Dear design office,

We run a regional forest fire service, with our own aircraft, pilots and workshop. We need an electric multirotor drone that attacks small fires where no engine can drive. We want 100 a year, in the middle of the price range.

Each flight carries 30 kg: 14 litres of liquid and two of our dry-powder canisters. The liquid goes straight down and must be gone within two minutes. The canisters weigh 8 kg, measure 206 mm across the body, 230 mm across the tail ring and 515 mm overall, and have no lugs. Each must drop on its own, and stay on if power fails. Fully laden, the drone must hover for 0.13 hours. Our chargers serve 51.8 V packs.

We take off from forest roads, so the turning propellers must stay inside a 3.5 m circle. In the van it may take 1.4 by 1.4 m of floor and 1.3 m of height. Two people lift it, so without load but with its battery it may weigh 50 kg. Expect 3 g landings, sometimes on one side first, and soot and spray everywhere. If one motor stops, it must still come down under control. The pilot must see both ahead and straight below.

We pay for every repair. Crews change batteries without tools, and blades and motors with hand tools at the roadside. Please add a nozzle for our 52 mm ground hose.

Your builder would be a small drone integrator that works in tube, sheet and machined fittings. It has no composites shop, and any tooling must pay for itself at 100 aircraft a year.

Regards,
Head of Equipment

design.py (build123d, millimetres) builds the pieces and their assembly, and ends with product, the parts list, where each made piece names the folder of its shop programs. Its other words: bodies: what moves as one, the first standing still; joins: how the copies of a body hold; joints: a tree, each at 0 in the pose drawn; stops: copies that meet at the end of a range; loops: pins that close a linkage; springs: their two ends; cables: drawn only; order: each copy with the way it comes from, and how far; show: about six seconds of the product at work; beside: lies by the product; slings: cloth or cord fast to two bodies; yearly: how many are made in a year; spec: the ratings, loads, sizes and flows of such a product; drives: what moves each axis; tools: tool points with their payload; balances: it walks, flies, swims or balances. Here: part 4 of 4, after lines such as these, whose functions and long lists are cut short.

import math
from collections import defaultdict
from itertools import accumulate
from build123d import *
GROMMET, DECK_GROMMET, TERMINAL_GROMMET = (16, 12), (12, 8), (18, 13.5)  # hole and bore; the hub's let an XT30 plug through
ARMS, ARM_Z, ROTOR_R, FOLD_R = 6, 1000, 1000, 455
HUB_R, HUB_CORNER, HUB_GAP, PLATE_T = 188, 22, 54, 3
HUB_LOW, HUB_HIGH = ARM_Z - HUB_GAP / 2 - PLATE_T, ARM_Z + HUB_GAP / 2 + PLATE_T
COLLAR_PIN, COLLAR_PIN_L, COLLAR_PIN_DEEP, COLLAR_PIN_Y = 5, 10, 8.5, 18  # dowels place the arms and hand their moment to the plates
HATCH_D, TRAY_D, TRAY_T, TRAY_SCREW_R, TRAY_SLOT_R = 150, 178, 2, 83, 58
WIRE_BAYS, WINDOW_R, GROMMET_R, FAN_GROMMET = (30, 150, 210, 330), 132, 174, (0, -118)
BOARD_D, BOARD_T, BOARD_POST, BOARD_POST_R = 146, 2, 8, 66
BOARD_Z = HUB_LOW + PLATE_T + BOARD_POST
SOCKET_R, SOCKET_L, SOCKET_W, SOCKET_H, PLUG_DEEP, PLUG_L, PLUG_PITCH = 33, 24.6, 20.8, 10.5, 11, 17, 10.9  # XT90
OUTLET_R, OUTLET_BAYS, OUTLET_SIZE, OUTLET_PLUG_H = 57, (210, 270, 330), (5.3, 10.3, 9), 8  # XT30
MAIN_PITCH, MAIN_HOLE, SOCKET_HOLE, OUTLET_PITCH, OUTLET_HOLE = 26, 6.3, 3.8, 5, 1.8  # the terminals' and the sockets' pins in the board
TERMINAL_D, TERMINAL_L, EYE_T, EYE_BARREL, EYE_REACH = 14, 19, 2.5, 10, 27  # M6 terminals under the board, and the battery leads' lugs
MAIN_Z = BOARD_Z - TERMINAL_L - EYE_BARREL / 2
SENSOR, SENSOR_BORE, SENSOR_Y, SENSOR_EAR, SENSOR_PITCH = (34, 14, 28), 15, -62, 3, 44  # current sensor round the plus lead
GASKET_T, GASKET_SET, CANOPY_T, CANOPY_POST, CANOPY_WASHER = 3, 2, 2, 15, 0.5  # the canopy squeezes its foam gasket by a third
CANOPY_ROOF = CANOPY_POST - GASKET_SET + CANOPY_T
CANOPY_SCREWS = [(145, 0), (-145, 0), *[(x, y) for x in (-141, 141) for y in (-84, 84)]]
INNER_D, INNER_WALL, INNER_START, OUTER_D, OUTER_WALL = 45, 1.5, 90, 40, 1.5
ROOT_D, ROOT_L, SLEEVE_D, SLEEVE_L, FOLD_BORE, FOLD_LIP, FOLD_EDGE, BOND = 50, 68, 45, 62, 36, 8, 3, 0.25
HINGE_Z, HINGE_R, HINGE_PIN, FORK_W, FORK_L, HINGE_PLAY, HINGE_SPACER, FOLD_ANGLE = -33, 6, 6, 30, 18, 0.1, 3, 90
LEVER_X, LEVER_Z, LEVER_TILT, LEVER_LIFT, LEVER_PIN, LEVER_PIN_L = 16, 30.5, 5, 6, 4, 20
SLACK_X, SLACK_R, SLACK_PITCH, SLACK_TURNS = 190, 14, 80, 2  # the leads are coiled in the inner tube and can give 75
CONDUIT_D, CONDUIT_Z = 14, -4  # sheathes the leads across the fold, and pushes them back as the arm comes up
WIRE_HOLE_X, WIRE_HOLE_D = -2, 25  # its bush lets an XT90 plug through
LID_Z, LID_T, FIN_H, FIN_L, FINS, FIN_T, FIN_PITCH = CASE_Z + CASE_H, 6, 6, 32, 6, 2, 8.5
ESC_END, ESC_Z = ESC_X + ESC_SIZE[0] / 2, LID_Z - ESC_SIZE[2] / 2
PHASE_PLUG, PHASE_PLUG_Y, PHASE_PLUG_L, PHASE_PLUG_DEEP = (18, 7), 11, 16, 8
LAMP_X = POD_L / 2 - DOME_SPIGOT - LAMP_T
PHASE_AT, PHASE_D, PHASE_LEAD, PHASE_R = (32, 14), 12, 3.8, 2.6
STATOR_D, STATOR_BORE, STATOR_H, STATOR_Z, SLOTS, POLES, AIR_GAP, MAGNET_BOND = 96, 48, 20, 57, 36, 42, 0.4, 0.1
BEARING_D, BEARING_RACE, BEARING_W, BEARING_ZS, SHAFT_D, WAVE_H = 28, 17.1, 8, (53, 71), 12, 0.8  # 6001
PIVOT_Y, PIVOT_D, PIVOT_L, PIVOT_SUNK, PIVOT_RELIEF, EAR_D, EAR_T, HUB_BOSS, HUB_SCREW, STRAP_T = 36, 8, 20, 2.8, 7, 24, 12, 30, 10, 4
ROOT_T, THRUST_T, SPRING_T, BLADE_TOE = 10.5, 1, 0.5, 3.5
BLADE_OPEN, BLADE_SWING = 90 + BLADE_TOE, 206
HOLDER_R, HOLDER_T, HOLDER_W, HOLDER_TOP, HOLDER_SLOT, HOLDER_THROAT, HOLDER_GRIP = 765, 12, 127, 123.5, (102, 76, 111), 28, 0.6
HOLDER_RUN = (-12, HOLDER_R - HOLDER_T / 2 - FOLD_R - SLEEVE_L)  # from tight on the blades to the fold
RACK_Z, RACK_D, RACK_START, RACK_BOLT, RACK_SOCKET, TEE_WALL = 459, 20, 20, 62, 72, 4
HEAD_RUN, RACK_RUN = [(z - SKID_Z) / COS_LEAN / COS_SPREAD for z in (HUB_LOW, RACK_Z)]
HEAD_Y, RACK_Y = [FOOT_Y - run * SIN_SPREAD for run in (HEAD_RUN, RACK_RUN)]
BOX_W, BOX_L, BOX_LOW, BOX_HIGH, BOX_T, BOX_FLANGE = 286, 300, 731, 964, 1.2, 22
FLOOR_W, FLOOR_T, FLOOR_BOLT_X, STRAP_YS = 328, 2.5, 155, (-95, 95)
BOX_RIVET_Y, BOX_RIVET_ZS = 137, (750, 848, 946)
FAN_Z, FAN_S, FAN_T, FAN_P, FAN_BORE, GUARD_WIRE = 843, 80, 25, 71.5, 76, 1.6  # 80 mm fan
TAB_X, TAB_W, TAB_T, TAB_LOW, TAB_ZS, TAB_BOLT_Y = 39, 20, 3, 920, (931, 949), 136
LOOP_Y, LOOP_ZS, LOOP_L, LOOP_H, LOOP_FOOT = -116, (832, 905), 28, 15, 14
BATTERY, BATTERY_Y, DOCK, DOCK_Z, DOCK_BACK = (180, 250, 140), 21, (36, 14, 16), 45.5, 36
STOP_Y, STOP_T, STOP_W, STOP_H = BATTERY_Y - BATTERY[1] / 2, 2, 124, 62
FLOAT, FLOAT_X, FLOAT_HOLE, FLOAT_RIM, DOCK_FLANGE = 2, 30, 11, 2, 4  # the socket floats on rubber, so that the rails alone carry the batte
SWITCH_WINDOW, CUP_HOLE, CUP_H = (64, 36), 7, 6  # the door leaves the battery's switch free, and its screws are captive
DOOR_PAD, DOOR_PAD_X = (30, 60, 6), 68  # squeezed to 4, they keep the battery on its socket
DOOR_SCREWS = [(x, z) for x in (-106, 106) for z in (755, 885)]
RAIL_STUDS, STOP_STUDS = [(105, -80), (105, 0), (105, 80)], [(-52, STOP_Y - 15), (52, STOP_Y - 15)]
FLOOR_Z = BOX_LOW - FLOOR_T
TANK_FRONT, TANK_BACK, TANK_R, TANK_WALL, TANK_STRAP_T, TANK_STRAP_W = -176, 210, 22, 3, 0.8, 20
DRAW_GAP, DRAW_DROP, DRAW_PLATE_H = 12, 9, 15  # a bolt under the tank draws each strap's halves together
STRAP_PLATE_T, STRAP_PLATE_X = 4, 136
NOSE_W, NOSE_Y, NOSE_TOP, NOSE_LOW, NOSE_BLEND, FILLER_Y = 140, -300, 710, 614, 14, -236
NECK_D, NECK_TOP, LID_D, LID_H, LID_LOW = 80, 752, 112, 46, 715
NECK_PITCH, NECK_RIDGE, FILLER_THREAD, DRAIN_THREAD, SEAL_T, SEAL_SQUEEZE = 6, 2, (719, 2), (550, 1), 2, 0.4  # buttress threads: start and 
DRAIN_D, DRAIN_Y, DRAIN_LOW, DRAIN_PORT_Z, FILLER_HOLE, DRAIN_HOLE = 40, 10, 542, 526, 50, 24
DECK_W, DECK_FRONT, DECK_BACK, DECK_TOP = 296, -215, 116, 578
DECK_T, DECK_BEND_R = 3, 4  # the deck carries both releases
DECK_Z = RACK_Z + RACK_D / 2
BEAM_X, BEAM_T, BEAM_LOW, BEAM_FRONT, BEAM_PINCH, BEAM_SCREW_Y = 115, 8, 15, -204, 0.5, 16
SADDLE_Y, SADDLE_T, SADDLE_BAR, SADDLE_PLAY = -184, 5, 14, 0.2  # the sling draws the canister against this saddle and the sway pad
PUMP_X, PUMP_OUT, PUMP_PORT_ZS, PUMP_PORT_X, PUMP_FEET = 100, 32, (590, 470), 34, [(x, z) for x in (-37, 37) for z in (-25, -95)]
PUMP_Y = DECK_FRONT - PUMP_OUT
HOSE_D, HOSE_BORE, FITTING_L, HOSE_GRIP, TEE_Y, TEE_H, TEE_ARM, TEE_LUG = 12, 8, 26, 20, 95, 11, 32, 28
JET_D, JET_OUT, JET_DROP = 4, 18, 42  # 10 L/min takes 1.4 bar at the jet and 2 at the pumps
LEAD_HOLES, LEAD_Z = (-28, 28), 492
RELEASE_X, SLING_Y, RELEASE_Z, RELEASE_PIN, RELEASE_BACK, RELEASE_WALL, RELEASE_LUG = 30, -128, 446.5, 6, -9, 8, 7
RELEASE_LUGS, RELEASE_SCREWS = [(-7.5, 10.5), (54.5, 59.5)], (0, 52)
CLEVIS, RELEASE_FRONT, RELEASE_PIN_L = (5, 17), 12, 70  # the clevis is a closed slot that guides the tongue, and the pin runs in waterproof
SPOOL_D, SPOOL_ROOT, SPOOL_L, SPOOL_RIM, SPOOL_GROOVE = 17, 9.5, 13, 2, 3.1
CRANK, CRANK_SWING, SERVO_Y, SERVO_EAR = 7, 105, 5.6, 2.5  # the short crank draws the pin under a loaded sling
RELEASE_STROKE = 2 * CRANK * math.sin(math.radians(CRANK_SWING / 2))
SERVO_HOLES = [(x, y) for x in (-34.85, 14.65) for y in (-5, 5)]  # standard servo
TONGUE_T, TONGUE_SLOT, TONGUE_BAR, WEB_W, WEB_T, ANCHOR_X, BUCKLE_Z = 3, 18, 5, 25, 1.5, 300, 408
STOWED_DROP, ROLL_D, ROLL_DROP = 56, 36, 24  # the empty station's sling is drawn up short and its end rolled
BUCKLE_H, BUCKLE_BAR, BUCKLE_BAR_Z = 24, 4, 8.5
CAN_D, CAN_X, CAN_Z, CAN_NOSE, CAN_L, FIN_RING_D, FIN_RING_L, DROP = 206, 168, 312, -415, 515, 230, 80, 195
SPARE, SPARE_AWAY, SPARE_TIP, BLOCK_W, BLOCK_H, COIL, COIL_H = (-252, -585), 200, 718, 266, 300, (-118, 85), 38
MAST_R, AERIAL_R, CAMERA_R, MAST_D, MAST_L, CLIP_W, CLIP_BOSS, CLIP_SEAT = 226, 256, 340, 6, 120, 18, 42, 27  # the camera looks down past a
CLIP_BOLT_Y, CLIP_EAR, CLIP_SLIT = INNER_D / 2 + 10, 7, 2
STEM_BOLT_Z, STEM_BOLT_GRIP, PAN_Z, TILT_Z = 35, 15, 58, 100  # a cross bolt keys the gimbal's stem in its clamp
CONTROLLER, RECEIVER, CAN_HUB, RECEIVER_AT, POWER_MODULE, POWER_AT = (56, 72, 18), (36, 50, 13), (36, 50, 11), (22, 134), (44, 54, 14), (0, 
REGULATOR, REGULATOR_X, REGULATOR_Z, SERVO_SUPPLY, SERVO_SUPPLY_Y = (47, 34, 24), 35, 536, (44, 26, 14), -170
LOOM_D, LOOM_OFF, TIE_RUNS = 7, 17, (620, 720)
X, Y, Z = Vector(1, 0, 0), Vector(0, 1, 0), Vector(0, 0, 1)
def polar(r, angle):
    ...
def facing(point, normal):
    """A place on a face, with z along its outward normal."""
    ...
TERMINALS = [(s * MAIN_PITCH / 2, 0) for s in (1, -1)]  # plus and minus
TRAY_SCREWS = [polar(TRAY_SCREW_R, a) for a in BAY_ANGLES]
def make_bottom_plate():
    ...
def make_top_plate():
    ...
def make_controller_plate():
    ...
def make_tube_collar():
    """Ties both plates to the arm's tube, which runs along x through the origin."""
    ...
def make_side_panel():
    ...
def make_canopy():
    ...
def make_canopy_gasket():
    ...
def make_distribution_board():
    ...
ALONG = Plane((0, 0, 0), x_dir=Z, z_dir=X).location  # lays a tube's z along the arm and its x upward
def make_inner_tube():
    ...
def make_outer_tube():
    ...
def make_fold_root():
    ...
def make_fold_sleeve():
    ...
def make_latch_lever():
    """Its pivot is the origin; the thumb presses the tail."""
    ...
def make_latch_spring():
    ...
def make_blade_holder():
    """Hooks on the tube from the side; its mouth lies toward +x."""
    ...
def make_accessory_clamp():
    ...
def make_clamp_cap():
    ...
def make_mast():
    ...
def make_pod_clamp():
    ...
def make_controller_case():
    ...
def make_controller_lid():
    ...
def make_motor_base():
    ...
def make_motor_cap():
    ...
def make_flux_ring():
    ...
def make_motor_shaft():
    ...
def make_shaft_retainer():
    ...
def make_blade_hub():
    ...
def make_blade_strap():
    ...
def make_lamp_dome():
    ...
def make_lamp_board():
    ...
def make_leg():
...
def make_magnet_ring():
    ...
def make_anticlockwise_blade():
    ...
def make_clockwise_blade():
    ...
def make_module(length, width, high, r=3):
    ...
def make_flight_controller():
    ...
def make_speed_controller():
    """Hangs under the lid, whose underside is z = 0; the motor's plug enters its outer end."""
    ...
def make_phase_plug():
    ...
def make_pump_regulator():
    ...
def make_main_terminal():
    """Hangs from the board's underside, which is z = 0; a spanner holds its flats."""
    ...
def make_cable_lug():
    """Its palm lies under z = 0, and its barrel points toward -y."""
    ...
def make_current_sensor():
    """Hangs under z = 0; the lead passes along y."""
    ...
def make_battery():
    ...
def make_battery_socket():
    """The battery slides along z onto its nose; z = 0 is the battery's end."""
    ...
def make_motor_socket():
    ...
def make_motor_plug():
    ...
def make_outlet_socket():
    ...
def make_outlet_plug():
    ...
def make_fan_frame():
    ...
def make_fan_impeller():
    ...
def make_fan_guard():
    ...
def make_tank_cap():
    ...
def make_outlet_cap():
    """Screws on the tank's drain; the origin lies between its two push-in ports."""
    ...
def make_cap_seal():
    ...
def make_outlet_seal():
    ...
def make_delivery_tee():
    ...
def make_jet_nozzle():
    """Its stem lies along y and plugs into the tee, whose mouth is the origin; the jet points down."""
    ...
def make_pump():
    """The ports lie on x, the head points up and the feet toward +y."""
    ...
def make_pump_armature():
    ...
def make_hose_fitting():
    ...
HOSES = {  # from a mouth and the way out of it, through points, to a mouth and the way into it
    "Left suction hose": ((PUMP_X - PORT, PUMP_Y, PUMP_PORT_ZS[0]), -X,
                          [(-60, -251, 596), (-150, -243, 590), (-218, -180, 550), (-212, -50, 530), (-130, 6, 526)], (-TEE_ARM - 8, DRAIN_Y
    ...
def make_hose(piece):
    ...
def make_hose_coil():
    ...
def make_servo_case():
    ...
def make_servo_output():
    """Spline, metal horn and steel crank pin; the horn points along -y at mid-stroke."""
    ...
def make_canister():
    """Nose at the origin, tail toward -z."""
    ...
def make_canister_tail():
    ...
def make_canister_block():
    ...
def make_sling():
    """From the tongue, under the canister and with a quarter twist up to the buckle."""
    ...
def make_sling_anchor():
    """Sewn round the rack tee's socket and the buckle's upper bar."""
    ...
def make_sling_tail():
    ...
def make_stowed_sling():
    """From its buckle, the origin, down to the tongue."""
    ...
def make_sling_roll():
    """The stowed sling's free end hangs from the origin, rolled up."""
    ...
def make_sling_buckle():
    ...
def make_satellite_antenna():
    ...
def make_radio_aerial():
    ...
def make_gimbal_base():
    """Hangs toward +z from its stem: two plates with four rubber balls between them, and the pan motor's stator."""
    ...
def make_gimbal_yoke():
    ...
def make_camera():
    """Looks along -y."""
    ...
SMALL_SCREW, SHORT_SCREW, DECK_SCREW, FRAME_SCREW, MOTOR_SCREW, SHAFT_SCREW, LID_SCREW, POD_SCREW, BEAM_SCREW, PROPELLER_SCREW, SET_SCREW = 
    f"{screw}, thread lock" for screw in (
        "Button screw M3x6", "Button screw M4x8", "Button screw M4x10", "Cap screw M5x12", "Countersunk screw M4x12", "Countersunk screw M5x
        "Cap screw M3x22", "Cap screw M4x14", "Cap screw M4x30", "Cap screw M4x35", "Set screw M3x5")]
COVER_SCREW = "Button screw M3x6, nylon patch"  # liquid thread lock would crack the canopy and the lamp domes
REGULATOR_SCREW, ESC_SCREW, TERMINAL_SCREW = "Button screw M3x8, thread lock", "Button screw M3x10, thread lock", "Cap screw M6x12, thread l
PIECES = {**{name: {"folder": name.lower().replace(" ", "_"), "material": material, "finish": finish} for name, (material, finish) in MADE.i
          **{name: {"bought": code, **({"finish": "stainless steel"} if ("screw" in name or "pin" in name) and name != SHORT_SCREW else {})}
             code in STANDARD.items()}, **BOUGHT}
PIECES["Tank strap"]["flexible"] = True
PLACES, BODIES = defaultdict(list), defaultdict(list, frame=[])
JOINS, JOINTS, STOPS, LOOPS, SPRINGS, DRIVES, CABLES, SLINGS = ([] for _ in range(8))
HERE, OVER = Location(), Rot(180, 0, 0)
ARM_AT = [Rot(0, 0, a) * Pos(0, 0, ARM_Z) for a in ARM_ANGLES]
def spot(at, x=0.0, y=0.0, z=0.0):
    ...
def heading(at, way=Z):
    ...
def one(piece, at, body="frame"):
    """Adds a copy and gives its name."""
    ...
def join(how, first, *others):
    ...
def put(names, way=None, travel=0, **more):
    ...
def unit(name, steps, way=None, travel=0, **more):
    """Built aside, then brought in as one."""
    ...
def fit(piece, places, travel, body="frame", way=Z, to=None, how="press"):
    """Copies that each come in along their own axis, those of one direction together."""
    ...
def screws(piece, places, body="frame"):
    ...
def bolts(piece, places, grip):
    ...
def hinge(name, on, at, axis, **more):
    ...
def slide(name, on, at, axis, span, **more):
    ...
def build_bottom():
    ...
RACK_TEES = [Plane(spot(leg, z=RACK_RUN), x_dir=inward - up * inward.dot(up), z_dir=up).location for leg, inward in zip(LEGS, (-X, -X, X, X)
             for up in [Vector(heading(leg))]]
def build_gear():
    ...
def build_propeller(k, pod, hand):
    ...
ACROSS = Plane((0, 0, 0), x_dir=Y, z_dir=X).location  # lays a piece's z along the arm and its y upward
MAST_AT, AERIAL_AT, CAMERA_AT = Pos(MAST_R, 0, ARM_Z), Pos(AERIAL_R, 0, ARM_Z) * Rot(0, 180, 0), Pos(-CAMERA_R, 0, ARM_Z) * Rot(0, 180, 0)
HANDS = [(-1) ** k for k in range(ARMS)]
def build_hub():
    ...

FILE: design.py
def build_box():
    about, wall = Rot(0, 0, 180), BOX_T - BOX_L / 2
    front, back, right, left = one("Box front", HERE), one("Box back", about), one("Box side", HERE), one("Looped box side", about)
    floor = one("Box floor", Pos(0, 0, FLOOR_Z))
    face = [put(front), *fit("Clinch nut", [facing((x, wall, z), Y) for x, z in TAB_SCREWS], 5, to=front),
            put([one("Fan frame", FAN_AT), one("Fan impeller", FAN_AT, "fan")], Y, 30), *fit("Fan guard", [facing((0, -BOX_L / 2, FAN_Z), -Y)], 10),
            *bolts("Button screw M4x35", [facing((x, -BOX_L / 2 - GUARD_WIRE, z), -Y) for x, z in FAN_SCREWS], GUARD_WIRE + BOX_T + FAN_T)]
    rear = [put(back), *fit("Clinch nut", [about * facing((x, wall, z), Y) for x, z in TAB_SCREWS + DOOR_SCREWS], 5, to=back)]
    stop, socket = one("Battery stop", HERE), one("Battery socket", Plane((0, STOP_Y, BOX_LOW + DOCK_Z), x_dir=X, z_dir=Y).location)
    studs = [facing(at, -Y) for at in FLOAT_STUDS]
    bushes = [at * Pos(0, 0, STOP_T) for at in studs]
    floating = [put(socket), *fit("Float bush", bushes, 10, to=socket, how="snap"), *fit("Float sleeve", bushes, 12)]
    dock = [put(stop), *fit("Socket stud", studs, 22, way=-Z, to=stop), *unit("floating socket", floating, -Y, 25),
            *fit("Lock nut M4", [at * Pos(0, 0, DOCK_FLANGE + 2 * FLOAT_RIM + 1) for at in bushes], 12)]
    steps = [put(floor), *fit("Rail stud", [Pos(x, y, FLOOR_Z) for x, y in FLOOR_STUDS[:-2]], 12, way=-Z, to=floor),
             *fit("Socket stud", [Pos(x, y, FLOOR_Z) for x, y in STOP_STUDS], 22, way=-Z, to=floor),
             *fit("Battery rail", [HERE, about], 15), *fit("Lock nut M4", [Pos(x, y, BOX_LOW + BOX_T) for x, y in FLOOR_STUDS[:-2]], 12),
             *unit("dock", dock, Z, 20), *fit("Lock nut M4", [Pos(x, y, BOX_LOW + STOP_T) for x, y in STOP_STUDS], 18)]
    shell = [put(right), *unit("box face", face, -X, 30), *unit("box rear", rear, -X, 30), put(left, -X, 30)]
    for end, y in ((front, -BOX_RIVET_Y), (back, BOX_RIVET_Y)):
        shell += fit("Box rivet", [facing((s * BOX_W / 2, y, z), X * s) for s in (1, -1) for z in BOX_RIVET_ZS], 10, to=end, how="stake")
    for loop in [about * Pos(BOX_W / 2, -LOOP_Y, z) for z in LOOP_ZS]:
        shell += fit("Strap loop", [loop], 20, way=X) + fit("Box rivet", [loop * facing((BOX_T, 0, z), X) for z in LOOP_RIVETS], 10, to=left, how="stake")
    steps += unit("box shell", shell, Z, 150) + bolts(FRAME_SCREW, [Pos(x, 0, BOX_LOW + BOX_T) for x in (-FLOOR_BOLT_X, FLOOR_BOLT_X)], BOX_T + FLOOR_T)
    hinge("fan", "frame", FAN_AT, Z)
    DRIVES.append({"joint": "fan", "by": ["Fan frame-1", "Fan impeller-1"], "rated": 0.004, "peak": 0.008, "speed": 18000})
    steps = unit("box", steps, path=[[0, 0, -60], [0, 500, 0]])
    steps += screws(SHORT_SCREW, [turn * facing((x, -BOX_L / 2 - TAB_T, z), -Y) for turn in (HERE, about) for x, z in TAB_SCREWS])
    lugs = [Pos(x, y, BOARD_Z - TERMINAL_L) for x, y in TERMINALS]  # their screws are reached through the floor's middle window
    return steps + fit("Cable lug", lugs, 10, way=-Z) + screws(TERMINAL_SCREW, [lug * Pos(0, 0, -EYE_T) * OVER for lug in lugs])


FAN_AT = facing((0, BOX_T - BOX_L / 2, FAN_Z), Y)

def build_tank():
    tank = one("Tank", HERE)
    drain, filler = Pos(0, DRAIN_Y, DRAIN_PORT_Z), Pos(0, FILLER_Y, LID_LOW)
    outlet = [one("Outlet cap", drain), one("Outlet seal", Pos(0, DRAIN_Y, DRAIN_LOW - SEAL_T + SEAL_SQUEEZE))]
    cap = [one("Tank cap", filler, "cap"), one("Cap seal", Pos(0, FILLER_Y, NECK_TOP - SEAL_SQUEEZE), "cap")]
    steps = unit("tank", [put(tank), put(outlet, -Z, 18, lead=NECK_PITCH, at=spot(drain)), put(cap, Z, 42, lead=NECK_PITCH, at=spot(filler))],
                 path=[[0, 0, -4], [0, -450, 0]])
    hinge("cap", "frame", filler, Z, type="screw", pitch=NECK_PITCH, range=[0, 1260], comes_out=True, holds_by=[cap[1], tank])
    grip, lug = BOX_T + FLOOR_T + TANK_STRAP_T + STRAP_PLATE_T, DRAW_GAP / 2 + TANK_STRAP_T
    for y in STRAP_YS:
        for half in [Pos(0, y) * Rot(0, 0, turn) for turn in (0, 180)]:
            foot = half * Pos(FLOOR_BOLT_X, 0, BOX_LOW + BOX_T)
            steps += [put(one("Tank strap", half), path=[heading(half, X * 14), [0, 0, -6], [0, math.copysign(240, y), 0]]),
                      *fit("Strap plate", [foot * Pos(0, 0, -grip)], 30, way=X), *bolts("Cap screw M5x16", [foot], grip),
                      *fit("Draw plate", [half * Pos(lug, 0, DRAW_Z) * ACROSS], 10)]
        steps += bolts("Cap screw M6x35", [facing((lug + STRAP_PLATE_T, y, DRAW_Z), X)], 2 * (lug + STRAP_PLATE_T))
    return steps


def build_release(k, at):
    pin, servo = f"release {k}", f"servo {k}"
    body, spool_at, crank = one("Release body", at), at * Pos(RELEASE_LUGS[0][1], 0) * ALONG, at * SERVO_AT
    spool, spring = one("Release spool", spool_at, pin), one("Release spring", spool_at * Pos(0, 0, SPOOL_L))
    steps = [put(body), put(spool, -Z, 20), put(spring, -Z, 20)]
    if k == 1:
        steps.append(put(one("Sling tongue", at * Pos(-TONGUE_T / 2, 0) * ACROSS, "tongue"), -Z, 20))
    steps += fit("Release pin", [at * Pos(RELEASE_LUGS[0][0], 0) * ALONG], RELEASE_PIN_L + 2, pin)
    steps += screws(SET_SCREW, [spool_at * facing((-RELEASE_PIN / 2 - 5, 0, SPOOL_SCREW), -X)], pin)
    case, output = one("Servo case", crank), one("Servo output", crank * Rot(0, 0, CRANK_SWING / 2), servo)
    hinge(servo, "frame", crank, -Z, range=[0, CRANK_SWING])
    slide(pin, "frame", at, X, [0, RELEASE_STROKE])
    LOOPS.append({"between": [pin, servo], "type": "slot", "at": spot(crank * Rot(0, 0, CRANK_SWING / 2), 0, -CRANK, 21), "axis": list(Z),
                  "along": heading(at, Y)})
    SPRINGS.append({"copy": spring, "from": [pin, spot(spool_at, z=SPOOL_L)], "to": ["frame", spot(at, RELEASE_LUGS[1][0])]})
    DRIVES.append({"joint": servo, "by": [case, output], "rated": 0.7, "peak": 2, "speed": 350})
    return [put([case, output], Z, 30),
            *bolts("Button screw M3x12", [crank * Pos(x, y) * OVER for x, y in SERVO_HOLES], SERVO_EAR + DECK_T), *unit(f"hook {k}", steps, -Z, 30)]


def build_rack():
    deck, top = one("Rack deck", HERE), DECK_Z + DECK_T
    steps = [put(deck), *fit("Clinch nut", [Pos(x, y, top) for x, y in BEAM_SCREWS], 5, to=deck)]
    steps += fit("Deck grommet", [facing((x, DECK_FRONT, LEAD_Z), -Y) for x in LEAD_HOLES], 8, to=deck, how="snap")
    for k, at in enumerate(STATIONS, 1):
        steps += build_release(k, at)
    steps += screws(DECK_SCREW, [Pos(x, y, top) for x, y in BODY_SCREWS])
    steps += fit("Delivery tee", [Pos(0, TEE_Y, top + TEE_H)], 20) + bolts("Cap screw M4x16", [Pos(0, TEE_Y - TEE_LUG, top + 4)], DECK_T + 4)
    for k, at in enumerate(PUMPS, 1):
        pump = [one("Pump", at), one("Pump armature", at, f"pump {k}")]
        steps += unit(f"pump set {k}", [put(pump), *fit("Hose fitting", [at * facing((s * PUMP_PORT_X, 0, 0), X * s) for s in (1, -1)], 10)], -Y, 30)
        hinge(f"pump {k}", "frame", at, Z)
        DRIVES.append({"joint": f"pump {k}", "by": pump, "rated": 0.13, "peak": 0.4, "speed": 18000})
    steps += bolts("Cap screw M4x16", [facing((x, DECK_FRONT - 5, z), -Y) for x, z in PUMP_SCREWS], 5 + DECK_T)
    steps += fit("Pump regulator", [Plane((x, DECK_FRONT + DECK_T, REGULATOR_Z), x_dir=X, z_dir=Y).location for x in (-REGULATOR_X, REGULATOR_X)], 20, to=deck,
                 how="glue")
    steps += screws(REGULATOR_SCREW, [facing((x, DECK_FRONT, z), -Y) for x, z in REGULATOR_SCREWS])
    steps += fit("Servo supply", [Pos(0, SERVO_SUPPLY_Y, top)], 20, to=deck, how="glue")
    steps = unit("rack", steps, path=[[0, 0, 10], [0, -400, 0]])
    upright = Plane.XZ.offset(-SADDLE_Y).location
    bar = one("Saddle bar", upright * Pos(0, 0, -SADDLE_T / 2))
    trims = fit("Saddle trim", [upright * Pos(x, CAN_Z) for x in (-CAN_X, CAN_X)], 15, way=-Y, to=bar, how="glue")
    steps += unit("saddles", [put(bar), *trims], -Z, 30)
    for s in (-1, 1):
        steps.append(put(one("Rack beam", Pos(s * BEAM_X - BEAM_T / 2, 0, RACK_Z) * ACROSS), path=[[0, 0, -16], [-14 * s, 0, 0], [0, 0, -30]]))
    steps += screws(BEAM_SCREW, [Pos(x, y, RACK_Z - BEAM_LOW) * OVER for x, y in BEAM_SCREWS])
    return steps + fit("Jet nozzle", [JET_AT], HOSE_GRIP + 2, way=Y, to="Delivery tee-1")


JET_AT = Pos(0, TEE_Y + TEE_ARM, DECK_Z + DECK_T + TEE_H)


def build_hoses():
    steps = []
    for hose, ends in zip(HOSES, (("Hose fitting-2", "Outlet cap-1"), ("Hose fitting-4", "Outlet cap-1"), ("Hose fitting-1", "Delivery tee-1"),
                                  ("Hose fitting-3", "Delivery tee-1"))):
        join("press", one(hose, HERE), *ends)  # pushed into collets that grip it and let go
        steps.append(put(f"{hose}-1", in_place="threaded"))
    return steps


def build_avionics():
    tray, (x, y) = one("Controller plate", Pos(0, 0, HUB_HIGH)), RECEIVER_AT
    steps = [put(tray, Z, 20), *screws(SMALL_SCREW, [Pos(*q, HUB_HIGH + TRAY_T) for q in TRAY_SCREWS]),
             *fit("Flight controller", [Pos(0, 0, HUB_HIGH + TRAY_T)], 25, to=tray, how="glue")]
    # All boxed electronics, the rack's too, sit on double-sided foam tape and can be peeled off
    for piece, q in (("Receiver", (x, y)), ("CAN hub", (-x, y)), ("Power module", POWER_AT)):
        steps += fit(piece, [Pos(*q, HUB_HIGH)], 25, to="Top plate-1", how="glue")
    for clip in (AERIAL_AT, MAST_AT, CAMERA_AT):
        steps += fit("Accessory clamp", [clip], 30) + fit("Clamp cap", [clip * OVER], 30)
        steps += bolts("Cap screw M4x20", [clip * Pos(0, y, CLIP_EAR) for y in (-CLIP_BOLT_Y, CLIP_BOLT_Y)], 2 * CLIP_EAR)
    steps += fit("Radio aerial", [AERIAL_AT * Pos(0, 0, CLIP_SEAT)], 20, to="Accessory clamp-1", how="glue")
    steps += fit("Mast", [MAST_AT * Pos(0, 0, CLIP_SEAT)], 20, to="Accessory clamp-2", how="glue")
    steps += fit("Satellite antenna", [MAST_AT * Pos(0, 0, CLIP_SEAT + MAST_L)], 15, to="Mast-1", how="glue")
    stem = CAMERA_AT * Pos(0, 0, CLIP_SEAT)
    gimbal = [one("Gimbal base", stem), one("Gimbal yoke", stem, "pan"), one("Camera", stem, "tilt")]
    head, nut = [CAMERA_AT * facing((0, s * STEM_BOLT_GRIP / 2, STEM_BOLT_Z), Y * s) for s in (1, -1)]
    steps += [put(gimbal, -Z, 20), *fit("Cap screw M3x20", [head], 60), *fit("Lock nut M3", [nut], 45)]
    hinge("pan", "frame", stem * Pos(0, 0, PAN_Z), -Z, range=[-150, 150])
    hinge("tilt", "pan", stem * Pos(0, 0, TILT_Z), -X, range=[-20, 100])
    DRIVES.extend({"joint": joint, "by": pair, "rated": 0.03, "peak": 0.06, "speed": 120} for joint, pair in (("pan", gimbal[:2]), ("tilt", gimbal[1:])))
    for tee, leg in zip(RACK_TEES[::2], ("Leg-1", "Leg-2")):
        ties = [one("Cable tie", tee * Pos(0, 0, run - RACK_RUN)) for run in TIE_RUNS]
        join("tie", leg, *ties)
        steps.append(put(ties, in_place="tied"))
    steps += fit("Canopy gasket", [Pos(0, 0, HUB_HIGH)], 40, to="Top plate-1", how="glue") + fit("Canopy", [Pos(0, 0, HUB_HIGH + GASKET_SET)], 40)
    seats = [Pos(*q, HUB_HIGH + GASKET_SET + CANOPY_ROOF) for q in CANOPY_SCREWS]
    return steps + fit("Sealing washer", seats, 5) + screws(COVER_SCREW, [seat * Pos(0, 0, CANOPY_WASHER) for seat in seats])


def load():
    steps = fit("Battery", [Pos(0, BATTERY_Y, BOX_LOW)], BOX_L, way=Y)
    door = one("Battery door", Plane.XZ.offset(-BOX_L / 2 - BOX_T).location)
    pads = [Plane.XZ.offset(-BOX_L / 2).location * Pos(x, BOX_LOW + DOCK_Z) for x in (-DOOR_PAD_X, DOOR_PAD_X)]
    leaf = [put(door), *fit("Door pad", pads, 15, to=door, how="glue")]
    for at in [facing((x, BOX_L / 2 + BOX_T, z), Y) for x, z in DOOR_SCREWS]:
        captive = [one("Screw cup", at), one("Thumb screw", at * Pos(0, 0, CUP_H))]
        join("press", door, captive[0])
        leaf.append(put(captive, Y, THUMB_L))
    steps += unit("door", leaf, Y, 30)
    for k, (at, hand) in enumerate(zip(ARM_AT, HANDS), 1):
        steps += build_propeller(k, at * Pos(ROTOR_R, 0), hand)
        seat = at * Pos(HOLDER_R, 0)
        holder = one("Blade holder", seat * Rot(0, 0, 90 - 90 * hand) * ACROSS * Pos(0, 0, -HOLDER_T / 2), f"holder {k}")
        steps.append(put(holder, path=[heading(at, X * -205), heading(at, Y * (-100 * hand))]))
        slide(f"holder {k}", f"fold {k}", seat, -X, list(HOLDER_RUN), holds_by=[holder, f"Outer tube-{k}"])
    hung, buckle = Pos(CAN_X, CAN_NOSE, CAN_Z) * Rot(90, 0, 0), Pos(ANCHOR_X, -RACK_Y, BUCKLE_Z)
    steps.append(put([one(piece, hung, "canister") for piece in ("Canister", "Canister tail")], -Z, 40))
    strap = [one("Sling", HERE), one("Sling anchor", Pos(ANCHOR_X, -RACK_Y, RACK_Z)), one("Sling buckle", buckle),
             one("Sling tail", buckle * Pos(0, BUCKLE_BAR / 2 + 2 * WEB_T, -BUCKLE_BAR_Z))]
    # The strap's eyes are sewn, and the buckle's cam grips its free end
    join("tie", strap[1], "Rack tee-1", strap[2])
    join("tie", strap[0], "Sling tongue-1", strap[2])
    SLINGS.append([strap[0], "frame", "tongue"])
    # Tongue and canister fall freely once the pin is drawn, and the sling swings clear on its anchor
    slide("tongue", "frame", STATIONS[0], -Z, [0, DROP], after={"servo 1": CRANK_SWING}, holds_by=["Release pin-1", "Sling tongue-1"], comes_out=True)
    slide("canister", "frame", hung, -Y, [0, DROP], loose=True)
    return steps + [put(strap[1], in_place="tied"), put(strap[2], -Z, 30), put(strap[0], in_place="threaded"), put(strap[3], in_place="threaded")]


def stow_left_sling():
    at = Pos(-ANCHOR_X, -RACK_Y, BUCKLE_Z)
    anchor, buckle, sling = one("Sling anchor", Pos(-ANCHOR_X, -RACK_Y, RACK_Z)), one("Sling buckle", at), one("Stowed sling", at)
    tongue = one("Sling tongue", at * Pos(0, -TONGUE_T / 2, -STOWED_DROP - TONGUE_SLOT - 2 - TONGUE_BAR / 2) * Rot(-90, 0, 0))
    join("tie", anchor, "Rack tee-2", buckle)
    join("tie", sling, tongue, buckle)
    roll = one("Sling roll", at * Pos(0, BUCKLE_BAR / 2 + WEB_T, -BUCKLE_BAR_Z))
    return [put(anchor, in_place="tied"), put([buckle, sling, roll], -Z, 30), put(tongue, -Z, 30)]


def lay_beside():
    spare = Pos(*SPARE, SPARE_TIP)
    slide("spare", "frame", spare, -Y, [0, SPARE_AWAY], loose=True)
    steps = [*fit("Canister block", [Pos(*SPARE)], 20, "spare"), put([one(piece, spare, "spare") for piece in ("Canister", "Canister tail")], Z, 100)]
    join("rests", "Canister tail-2", "Canister block-1")
    return steps + fit("Hose coil", [Pos(*COIL)], 20) + fit("Nozzle", [Pos(*COIL)], COIL_H + 5)


ORDER = (build_bottom() + build_gear() + build_hub() + build_box() + build_tank() + build_rack() + build_hoses() + build_avionics() + load()
         + stow_left_sling() + lay_beside())


# ================================================================ cables
def cable(d, colour, *points, at=HERE):
    """Points are (place, direction) on the frame, or (place, direction, body)."""
    CABLES.append({"d": d, "finish": f"{colour} rubber",
                   "through": [[body[0] if body else "frame", spot(at, *place), heading(at, Vector(way).normalized())] for place, way, *body in points]})


def wire_arm(k, at):
    arm, hole, plug_z = f"fold {k}", ROTOR_R + WIRE_HOLE_X, BOARD_Z + BOARD_T + SOCKET_H / 2 - ARM_Z
    esc, sheath = ROTOR_R + ESC_END, (FOLD_R - ROOT_L, FOLD_R + SLEEVE_L)

    def along(angle, rise, y, end_y):
        """Coiled in the inner tube, bundled through the fold, up through the bush and back into the controller."""
        quarter, (across, up) = SLACK_PITCH / 4, polar(3.3, angle)
        turns = [((SLACK_X + quarter * n, *polar(SLACK_R, angle + 90 * n)), (quarter, *polar(math.pi / 2 * SLACK_R, angle + 90 * n + 90)))
                 for n in range(1, 4 * SLACK_TURNS)]
        return [((SLACK_X - 12, *polar(SLACK_R, angle)), X), *turns, ((sheath[0], across, CONDUIT_Z + up), X), ((sheath[1], across, CONDUIT_Z + up), X, arm),
                ((hole + rise - 24, y, -6), X, arm), ((hole + rise, y, 18), Z, arm), ((esc, end_y, ESC_Z), -X, arm)]

    for s, colour, angle, y in ((-1, "red", 210, -6.8), (1, "black", 330, -1)):
        cable(5.5, colour, ((SOCKET_R + SOCKET_L + PLUG_L, s * PLUG_PITCH / 2, plug_z), X), *along(angle, 1, y, y - 0.6), at=at)
    side = min(size / 2 / max(abs(c), 0.01) for size, c in zip(CONTROLLER, heading(at, X)[:2]))
    cable(3, "white", ((side, 0, HUB_HIGH + 11 - ARM_Z), X), ((TRAY_SLOT_R, 0, HUB_HIGH - 2 - ARM_Z), -Z), ((INNER_START - 10, 0, 8), X),
          *along(90, -4, -4, -13), at=at)
    cable(CONDUIT_D, "black", ((sheath[0], 0, CONDUIT_Z), X), ((sheath[1], 0, CONDUIT_Z), X, arm), at=at)
    cable(2.5, "black", ((esc, -18, ESC_Z), X, arm), ((hole + 7, -4, 27), -Z, arm), ((hole + 7, -4, 16), -Z, arm), ((hole + 23, 0, 0), X, arm),
          ((ROTOR_R + LAMP_X, 0, 0), X, arm), at=at)
    for (x, y), aside in zip(PHASES, (0, 5, -5)):
        rise = (ROTOR_R + PHASE_AT[0] + x, PHASE_AT[1] + y)
        cable(PHASE_LEAD, "black", ((esc + PHASE_PLUG_L, PHASE_PLUG_Y + aside, ESC_Z), X, arm), ((rise[0] - 11.4, rise[1], LID_Z - 11.4), X, arm),
              ((*rise, LID_Z), Z, arm), ((*rise, STATOR_Z - 4), Z, arm), at=at)


def wire_frame():
    top, plug_top, dock = HUB_HIGH + 8, BOARD_Z + BOARD_T + OUTLET_SIZE[2] + OUTLET_PLUG_H, BOX_LOW + DOCK_Z
    for s, colour in ((1, "red"), (-1, "black")):
        cable(9, colour, ((s * (DOCK[0] / 2 + 2), STOP_Y - DOCK_BACK + 7, dock), X * s), ((s * 60, -130, dock + 40), Z), ((s * 60, -128, 900), Z),
              ((s * MAIN_PITCH / 2, SENSOR_Y - 12, MAIN_Z), Y), ((s * MAIN_PITCH / 2, -EYE_REACH, MAIN_Z), Y))
    for s, start in ((1, [((TERMINALS[0][0] - 12, SENSOR_Y - SENSOR[1] / 2, HUB_LOW - 20), -Y)]),  # the sensor's lead, and the battery's CAN lead
                     (-1, [((-12, STOP_Y - 13, dock + DOCK[2] / 2 + 3), Z), ((-48, -114, 826), Z), ((-48, -114, 890), Z)])):
        x, y = FAN_GROMMET[0] + 3 * s, FAN_GROMMET[1] + 2
        cable(3, "black", *start, ((x, y, HUB_LOW - 5), Z), ((x, y, HUB_LOW + 6), Z), ((s * 7, -90, ARM_Z + 4), Y), ((s * 4.3, -50, HUB_HIGH - 2), Z),
              ((s * 6, -CONTROLLER[1] / 2, top + 4), Y))
    for s, tee, bay in ((1, RACK_TEES[0], OUTLET_BAYS[2]), (-1, RACK_TEES[2], OUTLET_BAYS[0])):
        out, down = (*polar(1, bay), 0), heading(tee, -Z)
        cable(LOOM_D, "black", ((*polar(OUTLET_R, bay), plug_top), Z), ((*polar(OUTLET_R + 21, bay), plug_top + 21), out),
              ((*polar(GROMMET_R - 34, bay), ARM_Z + 12), out),
              ((*polar(GROMMET_R, bay), HUB_LOW + 6), -Z), ((*polar(GROMMET_R, bay), HUB_LOW - 6), -Z), ((s * 172, -82, 830), (s * 0.3, 0.05, -1)),
              *[(spot(tee, LOOM_OFF, 0, run - RACK_RUN), down) for run in TIE_RUNS[::-1]],
              ((s * 268, -100, 505), (-s * 0.8, -0.5, -0.5)), ((s * 150, -150, 484), -X * s), ((s * 70, -160, 500), (-s, 0, 0.7)),
              ((s * REGULATOR_X, DECK_FRONT + DECK_T + REGULATOR[2], REGULATOR_Z), -Y))
        cable(3, "white", ((*polar(CONTROLLER[0] / 2 / abs(out[0]), bay), top + 6), out), ((*polar(48, bay + 30 * s), top + 4), (*polar(1, bay + 45 * s), 0)),
              ((*polar(66, bay + 30 * s), HUB_HIGH - 4), -Z),
              ((*polar(OUTLET_R + 3, bay + 5 * s), plug_top - 3), (*polar(-1, bay + 70 * s), 0)))
        cable(4, "black", ((s * REGULATOR_X, -198, REGULATOR_Z - REGULATOR[1] / 2), -Z), ((LEAD_HOLES[s > 0], DECK_FRONT, LEAD_Z), -Y),
              ((s * (PUMP_X - 26), PUMP_Y, 530 - s * 30), X * s))
        cable(2.5, "orange", ((s * SERVO_SUPPLY[0] / 2, SERVO_SUPPLY_Y, 478), X * s), ((s * 100, SLING_Y + s * SERVO_Y - 18, 479), Y),
              (spot(STATIONS[s < 0] * SERVO_AT, -30.3, 0, -20), -X * s))
    cable(3, "black", ((-17, -198, REGULATOR_Z - REGULATOR[1] / 2), -Z), ((-17, -188, 502), Y), ((-17, -176, DECK_Z + DECK_T + SERVO_SUPPLY[2]), -Z))
    cable(4, "red", ((0, -OUTLET_R, plug_top), Z), ((0, -OUTLET_R, top - 14), Z), ((0, -OUTLET_R - 15, top + 1), -Y),
          ((0, POWER_AT[1] + POWER_MODULE[1] / 2, top + 1), -Y))
    cable(3, "black", ((12, POWER_AT[1] + POWER_MODULE[1] / 2, top + 2), Y), ((12, -CONTROLLER[1] / 2, top + 2), Y))
    cable(2.5, "black", ((-8, POWER_AT[1] + POWER_MODULE[1] / 2, top), Y), ((-4.3, -78, top), Y), ((-4.3, -66, top - 12), -Z), ((-2, -92, ARM_Z), -Y),
          ((0, FAN_GROMMET[1] - 3, HUB_LOW + 6), -Z), ((0, FAN_GROMMET[1] - 3, HUB_LOW - 10), -Z), ((0, -136, FAN_Z + FAN_S / 2), -Z))
    for x in (-12, 12):
        cable(3, "black", ((x, CONTROLLER[1] / 2, top + 1), Y), ((x, RECEIVER_AT[1] - RECEIVER[1] / 2, top + 1), Y))

    flank = RECEIVER_AT[0] + RECEIVER[0] / 2

    def into_hub(s, aside, end):
        bay, turn = WIRE_BAYS[s < 0], 1 if end[1] > CONTROLLER[1] else -1
        return [((*polar(GROMMET_R + aside, bay), HUB_LOW - 8), Z), ((*polar(GROMMET_R + aside, bay), HUB_LOW + 8), Z),
                ((*polar(WINDOW_R + 2 * aside, bay), HUB_HIGH - 6), Z),
                ((s * 92, 64 + 20 * turn, top), (-s, turn, 0)), ((s * end[0], end[1], top), -X * s)]

    cable(3, "black", ((MAST_R, 16, ARM_Z + CLIP_SEAT + MAST_L + 3), -Z), ((MAST_R - 14, 14, ARM_Z + 70), -Z), ((MAST_R - 18, 36, ARM_Z), -Z),
          ((182, 78, 936), (-1, 0.5, 0)), *into_hub(1, -1.8, (CONTROLLER[0] / 2, 24)))
    cable(2.5, "black", ((AERIAL_R, 5.5, ARM_Z - 56), Y), ((215, 84, 930), (-1, 0.3, 0)), *into_hub(1, 1.8, (flank, 136)))
    cable(3, "black", ((-CAMERA_R, 28, ARM_Z - CLIP_SEAT - 45.5), Y), ((-192, 80, 932), (1, 0.3, 0)), *into_hub(-1, 0, (flank, 128)))


for number, place in enumerate(ARM_AT, 1):
    wire_arm(number, place)
wire_frame()


def copies(piece, shape):
    return [at * shape for at in PLACES[piece]]


if __name__ == "__main__":
    assembly = Compound(children=[
        *copies("Bottom plate", make_bottom_plate()),  # Bottom plate
        *copies("Top plate", make_top_plate()),  # Top plate
        *copies("Controller plate", make_controller_plate()),  # Controller plate
        *copies("Tube collar", make_tube_collar()),  # Tube collar
        *copies("Side panel", make_side_panel()),  # Side panel
        *copies("Canopy", make_canopy()),  # Canopy
        *copies("Canopy gasket", make_canopy_gasket()),  # Canopy gasket
        *copies("Distribution board", make_distribution_board()),  # Distribution board
        *copies("Inner tube", make_inner_tube()),  # Inner tube
        *copies("Outer tube", make_outer_tube()),  # Outer tube
        *copies("Fold root", make_fold_root()),  # Fold root
        *copies("Fold sleeve", make_fold_sleeve()),  # Fold sleeve
        *copies("Latch lever", make_latch_lever()),  # Latch lever
        *copies("Latch spring", make_latch_spring()),  # Latch spring
        *copies("Blade holder", make_blade_holder()),  # Blade holder
        *copies("Accessory clamp", make_accessory_clamp()),  # Accessory clamp
        *copies("Clamp cap", make_clamp_cap()),  # Clamp cap
        *copies("Mast", make_mast()),  # Mast
        *copies("Pod clamp", make_pod_clamp()),  # Pod clamp
        *copies("Controller case", make_controller_case()),  # Controller case
        *copies("Controller lid", make_controller_lid()),  # Controller lid
        *copies("Motor base", make_motor_base()),  # Motor base
        *copies("Motor cap", make_motor_cap()),  # Motor cap
        *copies("Flux ring", make_flux_ring()),  # Flux ring
        *copies("Motor shaft", make_motor_shaft()),  # Motor shaft
        *copies("Shaft retainer", make_shaft_retainer()),  # Shaft retainer
        *copies("Blade hub", make_blade_hub()),  # Blade hub
        *copies("Blade strap", make_blade_strap()),  # Blade strap
        *copies("Lamp dome", make_lamp_dome()),  # Lamp dome
        *copies("Lamp board", make_lamp_board()),  # Lamp board
        *copies("Leg", make_leg()),  # Leg
        *copies("Skid", make_skid()),  # Skid
        *copies("Rack tube", make_rack_tube()),  # Rack tube
        *copies("Skid sleeve", make_skid_sleeve()),  # Skid sleeve
        *copies("Leg head", make_leg_head()),  # Leg head
        *copies("Skid tee", make_skid_tee()),  # Skid tee
        *copies("Rack tee", make_rack_tee()),  # Rack tee
        *copies("Sway pad", make_sway_pad()),  # Sway pad
        *copies("Box front", make_box_front()),  # Box front
        *copies("Box back", make_box_back()),  # Box back
        *copies("Box side", make_box_side()),  # Box side
        *copies("Looped box side", make_looped_box_side()),  # Looped box side
        *copies("Strap loop", make_strap_loop()),  # Strap loop
        *copies("Box tab", make_box_tab()),  # Box tab
        *copies("Box floor", make_box_floor()),  # Box floor
        *copies("Battery rail", make_battery_rail()),  # Battery rail
        *copies("Battery stop", make_battery_stop()),  # Battery stop
        *copies("Battery door", make_battery_door()),  # Battery door
        *copies("Door pad", make_door_pad()),  # Door pad
        *copies("Tank", make_tank()),  # Tank
        *copies("Tank strap", make_tank_strap()),  # Tank strap
        *copies("Strap plate", make_strap_plate()),  # Strap plate
        *copies("Rack deck", make_rack_deck()),  # Rack deck
        *copies("Rack beam", make_rack_beam()),  # Rack beam
        *copies("Release body", make_release_body()),  # Release body
        *copies("Release spool", make_release_spool()),  # Release spool
        *copies("Release spring", make_release_spring()),  # Release spring
        *copies("Sling tongue", make_sling_tongue()),  # Sling tongue
        *copies("Nozzle", make_nozzle()),  # Nozzle
        *copies("Draw plate", make_draw_plate()),  # Draw plate
        *copies("Saddle bar", make_saddle_bar()),  # Saddle bar
        *copies("Button screw M3x10, thread lock", make_screw("Button screw M3x10, thread lock")),  # Button screw M3x10, thread lock
        *copies("Cap screw M6x12, thread lock", make_screw("Cap screw M6x12, thread lock")),  # Cap screw M6x12, thread lock
        *copies("Cap screw M3x20", make_screw("Cap screw M3x20")),  # Cap screw M3x20
        *copies("Cap screw M4x45", make_screw("Cap screw M4x45")),  # Cap screw M4x45
        *copies("Cap screw M6x35", make_screw("Cap screw M6x35")),  # Cap screw M6x35
        *copies("Button screw M3x6, nylon patch", make_screw("Button screw M3x6, nylon patch")),  # Button screw M3x6, nylon patch
        *copies("Button screw M3x6, thread lock", make_screw("Button screw M3x6, thread lock")),  # Button screw M3x6, thread lock
        *copies("Button screw M4x8, thread lock", make_screw("Button screw M4x8, thread lock")),  # Button screw M4x8, thread lock
        *copies("Button screw M4x10, thread lock", make_screw("Button screw M4x10, thread lock")),  # Button screw M4x10, thread lock
        *copies("Button screw M3x8, thread lock", make_screw("Button screw M3x8, thread lock")),  # Button screw M3x8, thread lock
        *copies("Button screw M3x12", make_screw("Button screw M3x12")),  # Button screw M3x12
        *copies("Button screw M4x35", make_screw("Button screw M4x35")),  # Button screw M4x35
        *copies("Cap screw M3x22, thread lock", make_screw("Cap screw M3x22, thread lock")),  # Cap screw M3x22, thread lock
        *copies("Cap screw M4x14, thread lock", make_screw("Cap screw M4x14, thread lock")),  # Cap screw M4x14, thread lock
        *copies("Cap screw M4x30, thread lock", make_screw("Cap screw M4x30, thread lock")),  # Cap screw M4x30, thread lock
        *copies("Cap screw M4x35, thread lock", make_screw("Cap screw M4x35, thread lock")),  # Cap screw M4x35, thread lock
        *copies("Cap screw M4x16", make_screw("Cap screw M4x16")),  # Cap screw M4x16
        *copies("Cap screw M4x20", make_screw("Cap screw M4x20")),  # Cap screw M4x20
        *copies("Cap screw M4x35", make_screw("Cap screw M4x35")),  # Cap screw M4x35
        *copies("Cap screw M4x40", make_screw("Cap screw M4x40")),  # Cap screw M4x40
        *copies("Cap screw M5x12, thread lock", make_screw("Cap screw M5x12, thread lock")),  # Cap screw M5x12, thread lock
        *copies("Cap screw M5x16", make_screw("Cap screw M5x16")),  # Cap screw M5x16
        *copies("Countersunk screw M4x12, thread lock", make_screw("Countersunk screw M4x12, thread lock")),  # Countersunk screw M4x12, thread lock
        *copies("Countersunk screw M5x12, thread lock", make_screw("Countersunk screw M5x12, thread lock")),  # Countersunk screw M5x12, thread lock
        *copies("Set screw M3x5, thread lock", make_screw("Set screw M3x5, thread lock")),  # Set screw M3x5, thread lock
        *copies("Lock nut M3", make_nut("Lock nut M3")),  # Lock nut M3
        *copies("Lock nut M4", make_nut("Lock nut M4")),  # Lock nut M4
        *copies("Lock nut M5", make_nut("Lock nut M5")),  # Lock nut M5
        *copies("Lock nut M6", make_nut("Lock nut M6")),  # Lock nut M6
        *copies("Collar pin", make_pin(COLLAR_PIN, COLLAR_PIN_L)),  # Collar pin
        *copies("Clinch nut", make_clinch_nut()),  # Clinch nut
        *copies("Rail stud", make_stud(10)),  # Rail stud
        *copies("Socket stud", make_stud(20)),  # Socket stud
        *copies("Release pin", make_pin(RELEASE_PIN, RELEASE_PIN_L)),  # Release pin
        *copies("Friction washer", make_ring(16, 8.4, SPRING_T)),  # Friction washer
        *copies("Sealing washer", make_ring(7, 3.2, CANOPY_WASHER)),  # Sealing washer
        *copies("Bearing outer ring", make_ring(BEARING_D, BEARING_RACE + 0.1, BEARING_W)),  # Bearing outer ring
        *copies("Bearing inner ring", make_ring(BEARING_RACE, SHAFT_D, BEARING_W)),  # Bearing inner ring
        *copies("Tube rivet", make_rivet(4.25)),  # Tube rivet
        *copies("Box rivet", make_rivet(2 * BOX_T)),  # Box rivet
        *copies("Board standoff", make_standoff(BOARD_POST)),  # Board standoff
        *copies("Canopy standoff", make_standoff(CANOPY_POST)),  # Canopy standoff

        *copies("Pivot screw", make_shoulder_screw(PIVOT_D, PIVOT_L)),  # Pivot screw
        *copies("Hinge screw", make_shoulder_screw(HINGE_PIN, FORK_W)),  # Hinge screw
        *copies("Hinge spacer", make_ring(10, 5.3, HINGE_SPACER)),  # Hinge spacer
        *copies("Latch pin", make_pin(LEVER_PIN, LEVER_PIN_L)),  # Latch pin
        *copies("Thrust washer", make_ring(16, 8.4, THRUST_T)),  # Thrust washer
        *copies("Preload washer", make_ring(18, SHAFT_D + 0.2, WAVE_H)),  # Preload washer
        *copies("Thumb screw", make_thumb_screw()),  # Thumb screw
        *copies("Screw cup", make_screw_cup()),  # Screw cup
        *copies("Float bush", make_float_bush()),  # Float bush
        *copies("Float sleeve", make_float_sleeve()),  # Float sleeve
        *copies("Saddle trim", make_saddle_trim()),  # Saddle trim
        *copies("Phase seal", make_phase_seal()),  # Phase seal
        *copies("Lid cord", make_lid_cord()),  # Lid cord
        *copies("Heat pad", make_heat_pad()),  # Heat pad
        *copies("Grommet", make_grommet(*GROMMET, PLATE_T)),  # Grommet
        *copies("Terminal grommet", make_grommet(*TERMINAL_GROMMET, PLATE_T)),  # Terminal grommet
        *copies("Deck grommet", make_grommet(*DECK_GROMMET, DECK_T)),  # Deck grommet
        *copies("Lead bush", make_lead_bush()),  # Lead bush
        *copies("Skid plug", make_skid_plug()),  # Skid plug
        *copies("Cable tie", make_cable_tie()),  # Cable tie
        *copies("Stator core", make_stator_core()),  # Stator core
        *copies("Stator winding", make_stator_winding()),  # Stator winding
        *copies("Rotor magnets", make_magnet_ring()),  # Rotor magnets
        *copies("Anticlockwise blade", make_anticlockwise_blade()),  # Anticlockwise blade
        *copies("Clockwise blade", make_clockwise_blade()),  # Clockwise blade
        *copies("Speed controller", make_speed_controller()),  # Speed controller
        *copies("Phase plug", make_phase_plug()),  # Phase plug
        *copies("Current sensor", make_current_sensor()),  # Current sensor
        *copies("Main terminal", make_main_terminal()),  # Main terminal
        *copies("Cable lug", make_cable_lug()),  # Cable lug
        *copies("Flight controller", make_flight_controller()),  # Flight controller
        *copies("Receiver", make_module(*RECEIVER)),  # Receiver
        *copies("CAN hub", make_module(*CAN_HUB)),  # CAN hub
        *copies("Power module", make_module(*POWER_MODULE)),  # Power module
        *copies("Pump regulator", make_pump_regulator()),  # Pump regulator
        *copies("Servo supply", make_module(*SERVO_SUPPLY)),  # Servo supply
        *copies("Motor socket", make_motor_socket()),  # Motor socket
        *copies("Motor plug", make_motor_plug()),  # Motor plug
        *copies("Outlet socket", make_outlet_socket()),  # Outlet socket
        *copies("Outlet plug", make_outlet_plug()),  # Outlet plug
        *copies("Battery", make_battery()),  # Battery
        *copies("Battery socket", make_battery_socket()),  # Battery socket
        *copies("Fan frame", make_fan_frame()),  # Fan frame
        *copies("Fan impeller", make_fan_impeller()),  # Fan impeller
        *copies("Fan guard", make_fan_guard()),  # Fan guard
        *copies("Tank cap", make_tank_cap()),  # Tank cap
        *copies("Cap seal", make_cap_seal()),  # Cap seal
        *copies("Outlet cap", make_outlet_cap()),  # Outlet cap
        *copies("Outlet seal", make_outlet_seal()),  # Outlet seal
        *copies("Delivery tee", make_delivery_tee()),  # Delivery tee
        *copies("Jet nozzle", make_jet_nozzle()),  # Jet nozzle
        *copies("Pump", make_pump()),  # Pump
        *copies("Pump armature", make_pump_armature()),  # Pump armature
        *copies("Hose fitting", make_hose_fitting()),  # Hose fitting
        *copies("Left suction hose", make_hose("Left suction hose")),  # Left suction hose
        *copies("Right suction hose", make_hose("Right suction hose")),  # Right suction hose
        *copies("Right delivery hose", make_hose("Right delivery hose")),  # Right delivery hose
        *copies("Left delivery hose", make_hose("Left delivery hose")),  # Left delivery hose
        *copies("Hose coil", make_hose_coil()),  # Hose coil
        *copies("Servo case", make_servo_case()),  # Servo case
        *copies("Servo output", make_servo_output()),  # Servo output
        *copies("Canister", make_canister()),  # Canister
        *copies("Canister tail", make_canister_tail()),  # Canister tail
        *copies("Canister block", make_canister_block()),  # Canister block
        *copies("Sling", make_sling()),  # Sling
        *copies("Sling anchor", make_sling_anchor()),  # Sling anchor
        *copies("Sling tail", make_sling_tail()),  # Sling tail
        *copies("Stowed sling", make_stowed_sling()),  # Stowed sling
        *copies("Sling roll", make_sling_roll()),  # Sling roll
        *copies("Sling buckle", make_sling_buckle()),  # Sling buckle
        *copies("Satellite antenna", make_satellite_antenna()),  # Satellite antenna
        *copies("Radio aerial", make_radio_aerial()),  # Radio aerial
        *copies("Gimbal base", make_gimbal_base()),  # Gimbal base
        *copies("Gimbal yoke", make_gimbal_yoke()),  # Gimbal yoke
        *copies("Camera", make_camera()),  # Camera
    ])


def every(joint, value):
    return {j["name"]: value for j in JOINTS if j["name"].split()[0] == joint}


product = {
    "name": "Firefighting hexacopter drone", "yearly": 100, "pieces": PIECES, "bodies": dict(BODIES), "joins": JOINS, "joints": JOINTS, "stops": STOPS,
    "loops": LOOPS,
    "springs": SPRINGS, "slings": SLINGS, "drives": DRIVES, "order": ORDER, "balances": True,
    "beside": ["Canister block-1", "Hose coil-1", "Nozzle-1"],
    "tools": [{"on": "Rack deck-1", "at": [0, 0, DECK_Z], "payload_kg": 30}],
    # Supply rails:
    #   51.8 V, 160 A hovering, 300 A lasting, 545 A at full throttle for 10 s: battery, battery socket, two 9 mm leads of 25 mm2, lugs, distribution board.
    #     The plus lead passes the current sensor. Its lead and the battery's CAN lead give the flight controller current, charge and cell temperature,
    #     and it backs the motors off to 300 A after 10 s. In flight the battery's board only warns; it opens on a short circuit.
    #   Each rotor: XT90 socket on the board, two 5.5 mm leads through the arm, speed controller, phase plug, three phase leads. Its white lead brings
    #     the throttle pulse; the controller finds the rotor's angle from the phases, and feeds the lamp with 12 V, 0.1 A.
    #     It is set to draw 90 A at most, which gives 245 N: the six lift twice the laden aircraft.
    #   51.8 V, 5 A fused, each leg loom: pump regulator (12 V, 8 A, 16 A to start) and pump; the left one feeds the servo supply (7.4 V, 8 A) and both
    #     servos too. The looms' signal cores come from the flight controller.
    #   51.8 V, 5 A fused: power module; 5 V, 3 A for flight controller and current sensor; 12 V, 3 A for fan, receiver, CAN hub, satellite antenna and
    #     gimbal, which has its own drivers and encoders. All regulators bear 100 V; the board's surge diode clamps at 97.
    #   The radio arms and kills the motors, and the battery's switch, reached through the door's window, isolates all; there are no brakes and no stop button.
    #     On the ground, the flight controller also stops the motors if the radio fails.
    "cables": CABLES,
    "show": [{"move": {**every("latch", LEVER_LIFT), "spare": SPARE_AWAY}, "seconds": 0.4}, {"move": every("fold", FOLD_ANGLE), "seconds": 0.7},
             {"move": every("fold", 0), "seconds": 0.7},
             {"move": {**every("latch", 0), **every("holder", HOLDER_RUN[1])}, "seconds": 0.6}, {"move": {**every("blade", BLADE_OPEN), "pan": 60}, "seconds": 0.8},
             {"light": True, "seconds": 0.2},
             {"move": {**every("rotor", 1080), **every("pump", 1080), "fan": 1080, "pan": 0, "tilt": 90}, "seconds": 1.6, "steady": True},
             {"move": {**every("rotor", 1440), **every("servo", CRANK_SWING)}, "seconds": 0.5, "steady": True},
             {"move": {**every("rotor", 1620), "tongue": DROP}, "seconds": 0.3, "steady": True},
             {"move": {**every("rotor", 1980), "canister": DROP}, "seconds": 0.6, "steady": True}],
    "spec": {"grams": 37000, "volts": 51.8, "watts": 8300, "run_hours": 0.13,
             "loads": [{"on": "Motor base-1", "newtons": 260, "way": [0, 0, 1]},
                       {"on": "Sling tongue-1", "newtons": 350, "way": [0, 0, -1]}],  # full thrust; the drawn sling with a canister at 3 g
             "flows": [{"of": "water", "bar": 0, "in": [0, FILLER_Y, NOSE_TOP], "out": spot(JET_AT, 0, JET_OUT, 10 - JET_DROP),
                        "bore": HOSE_BORE - 1}]}}  # as far as the jet
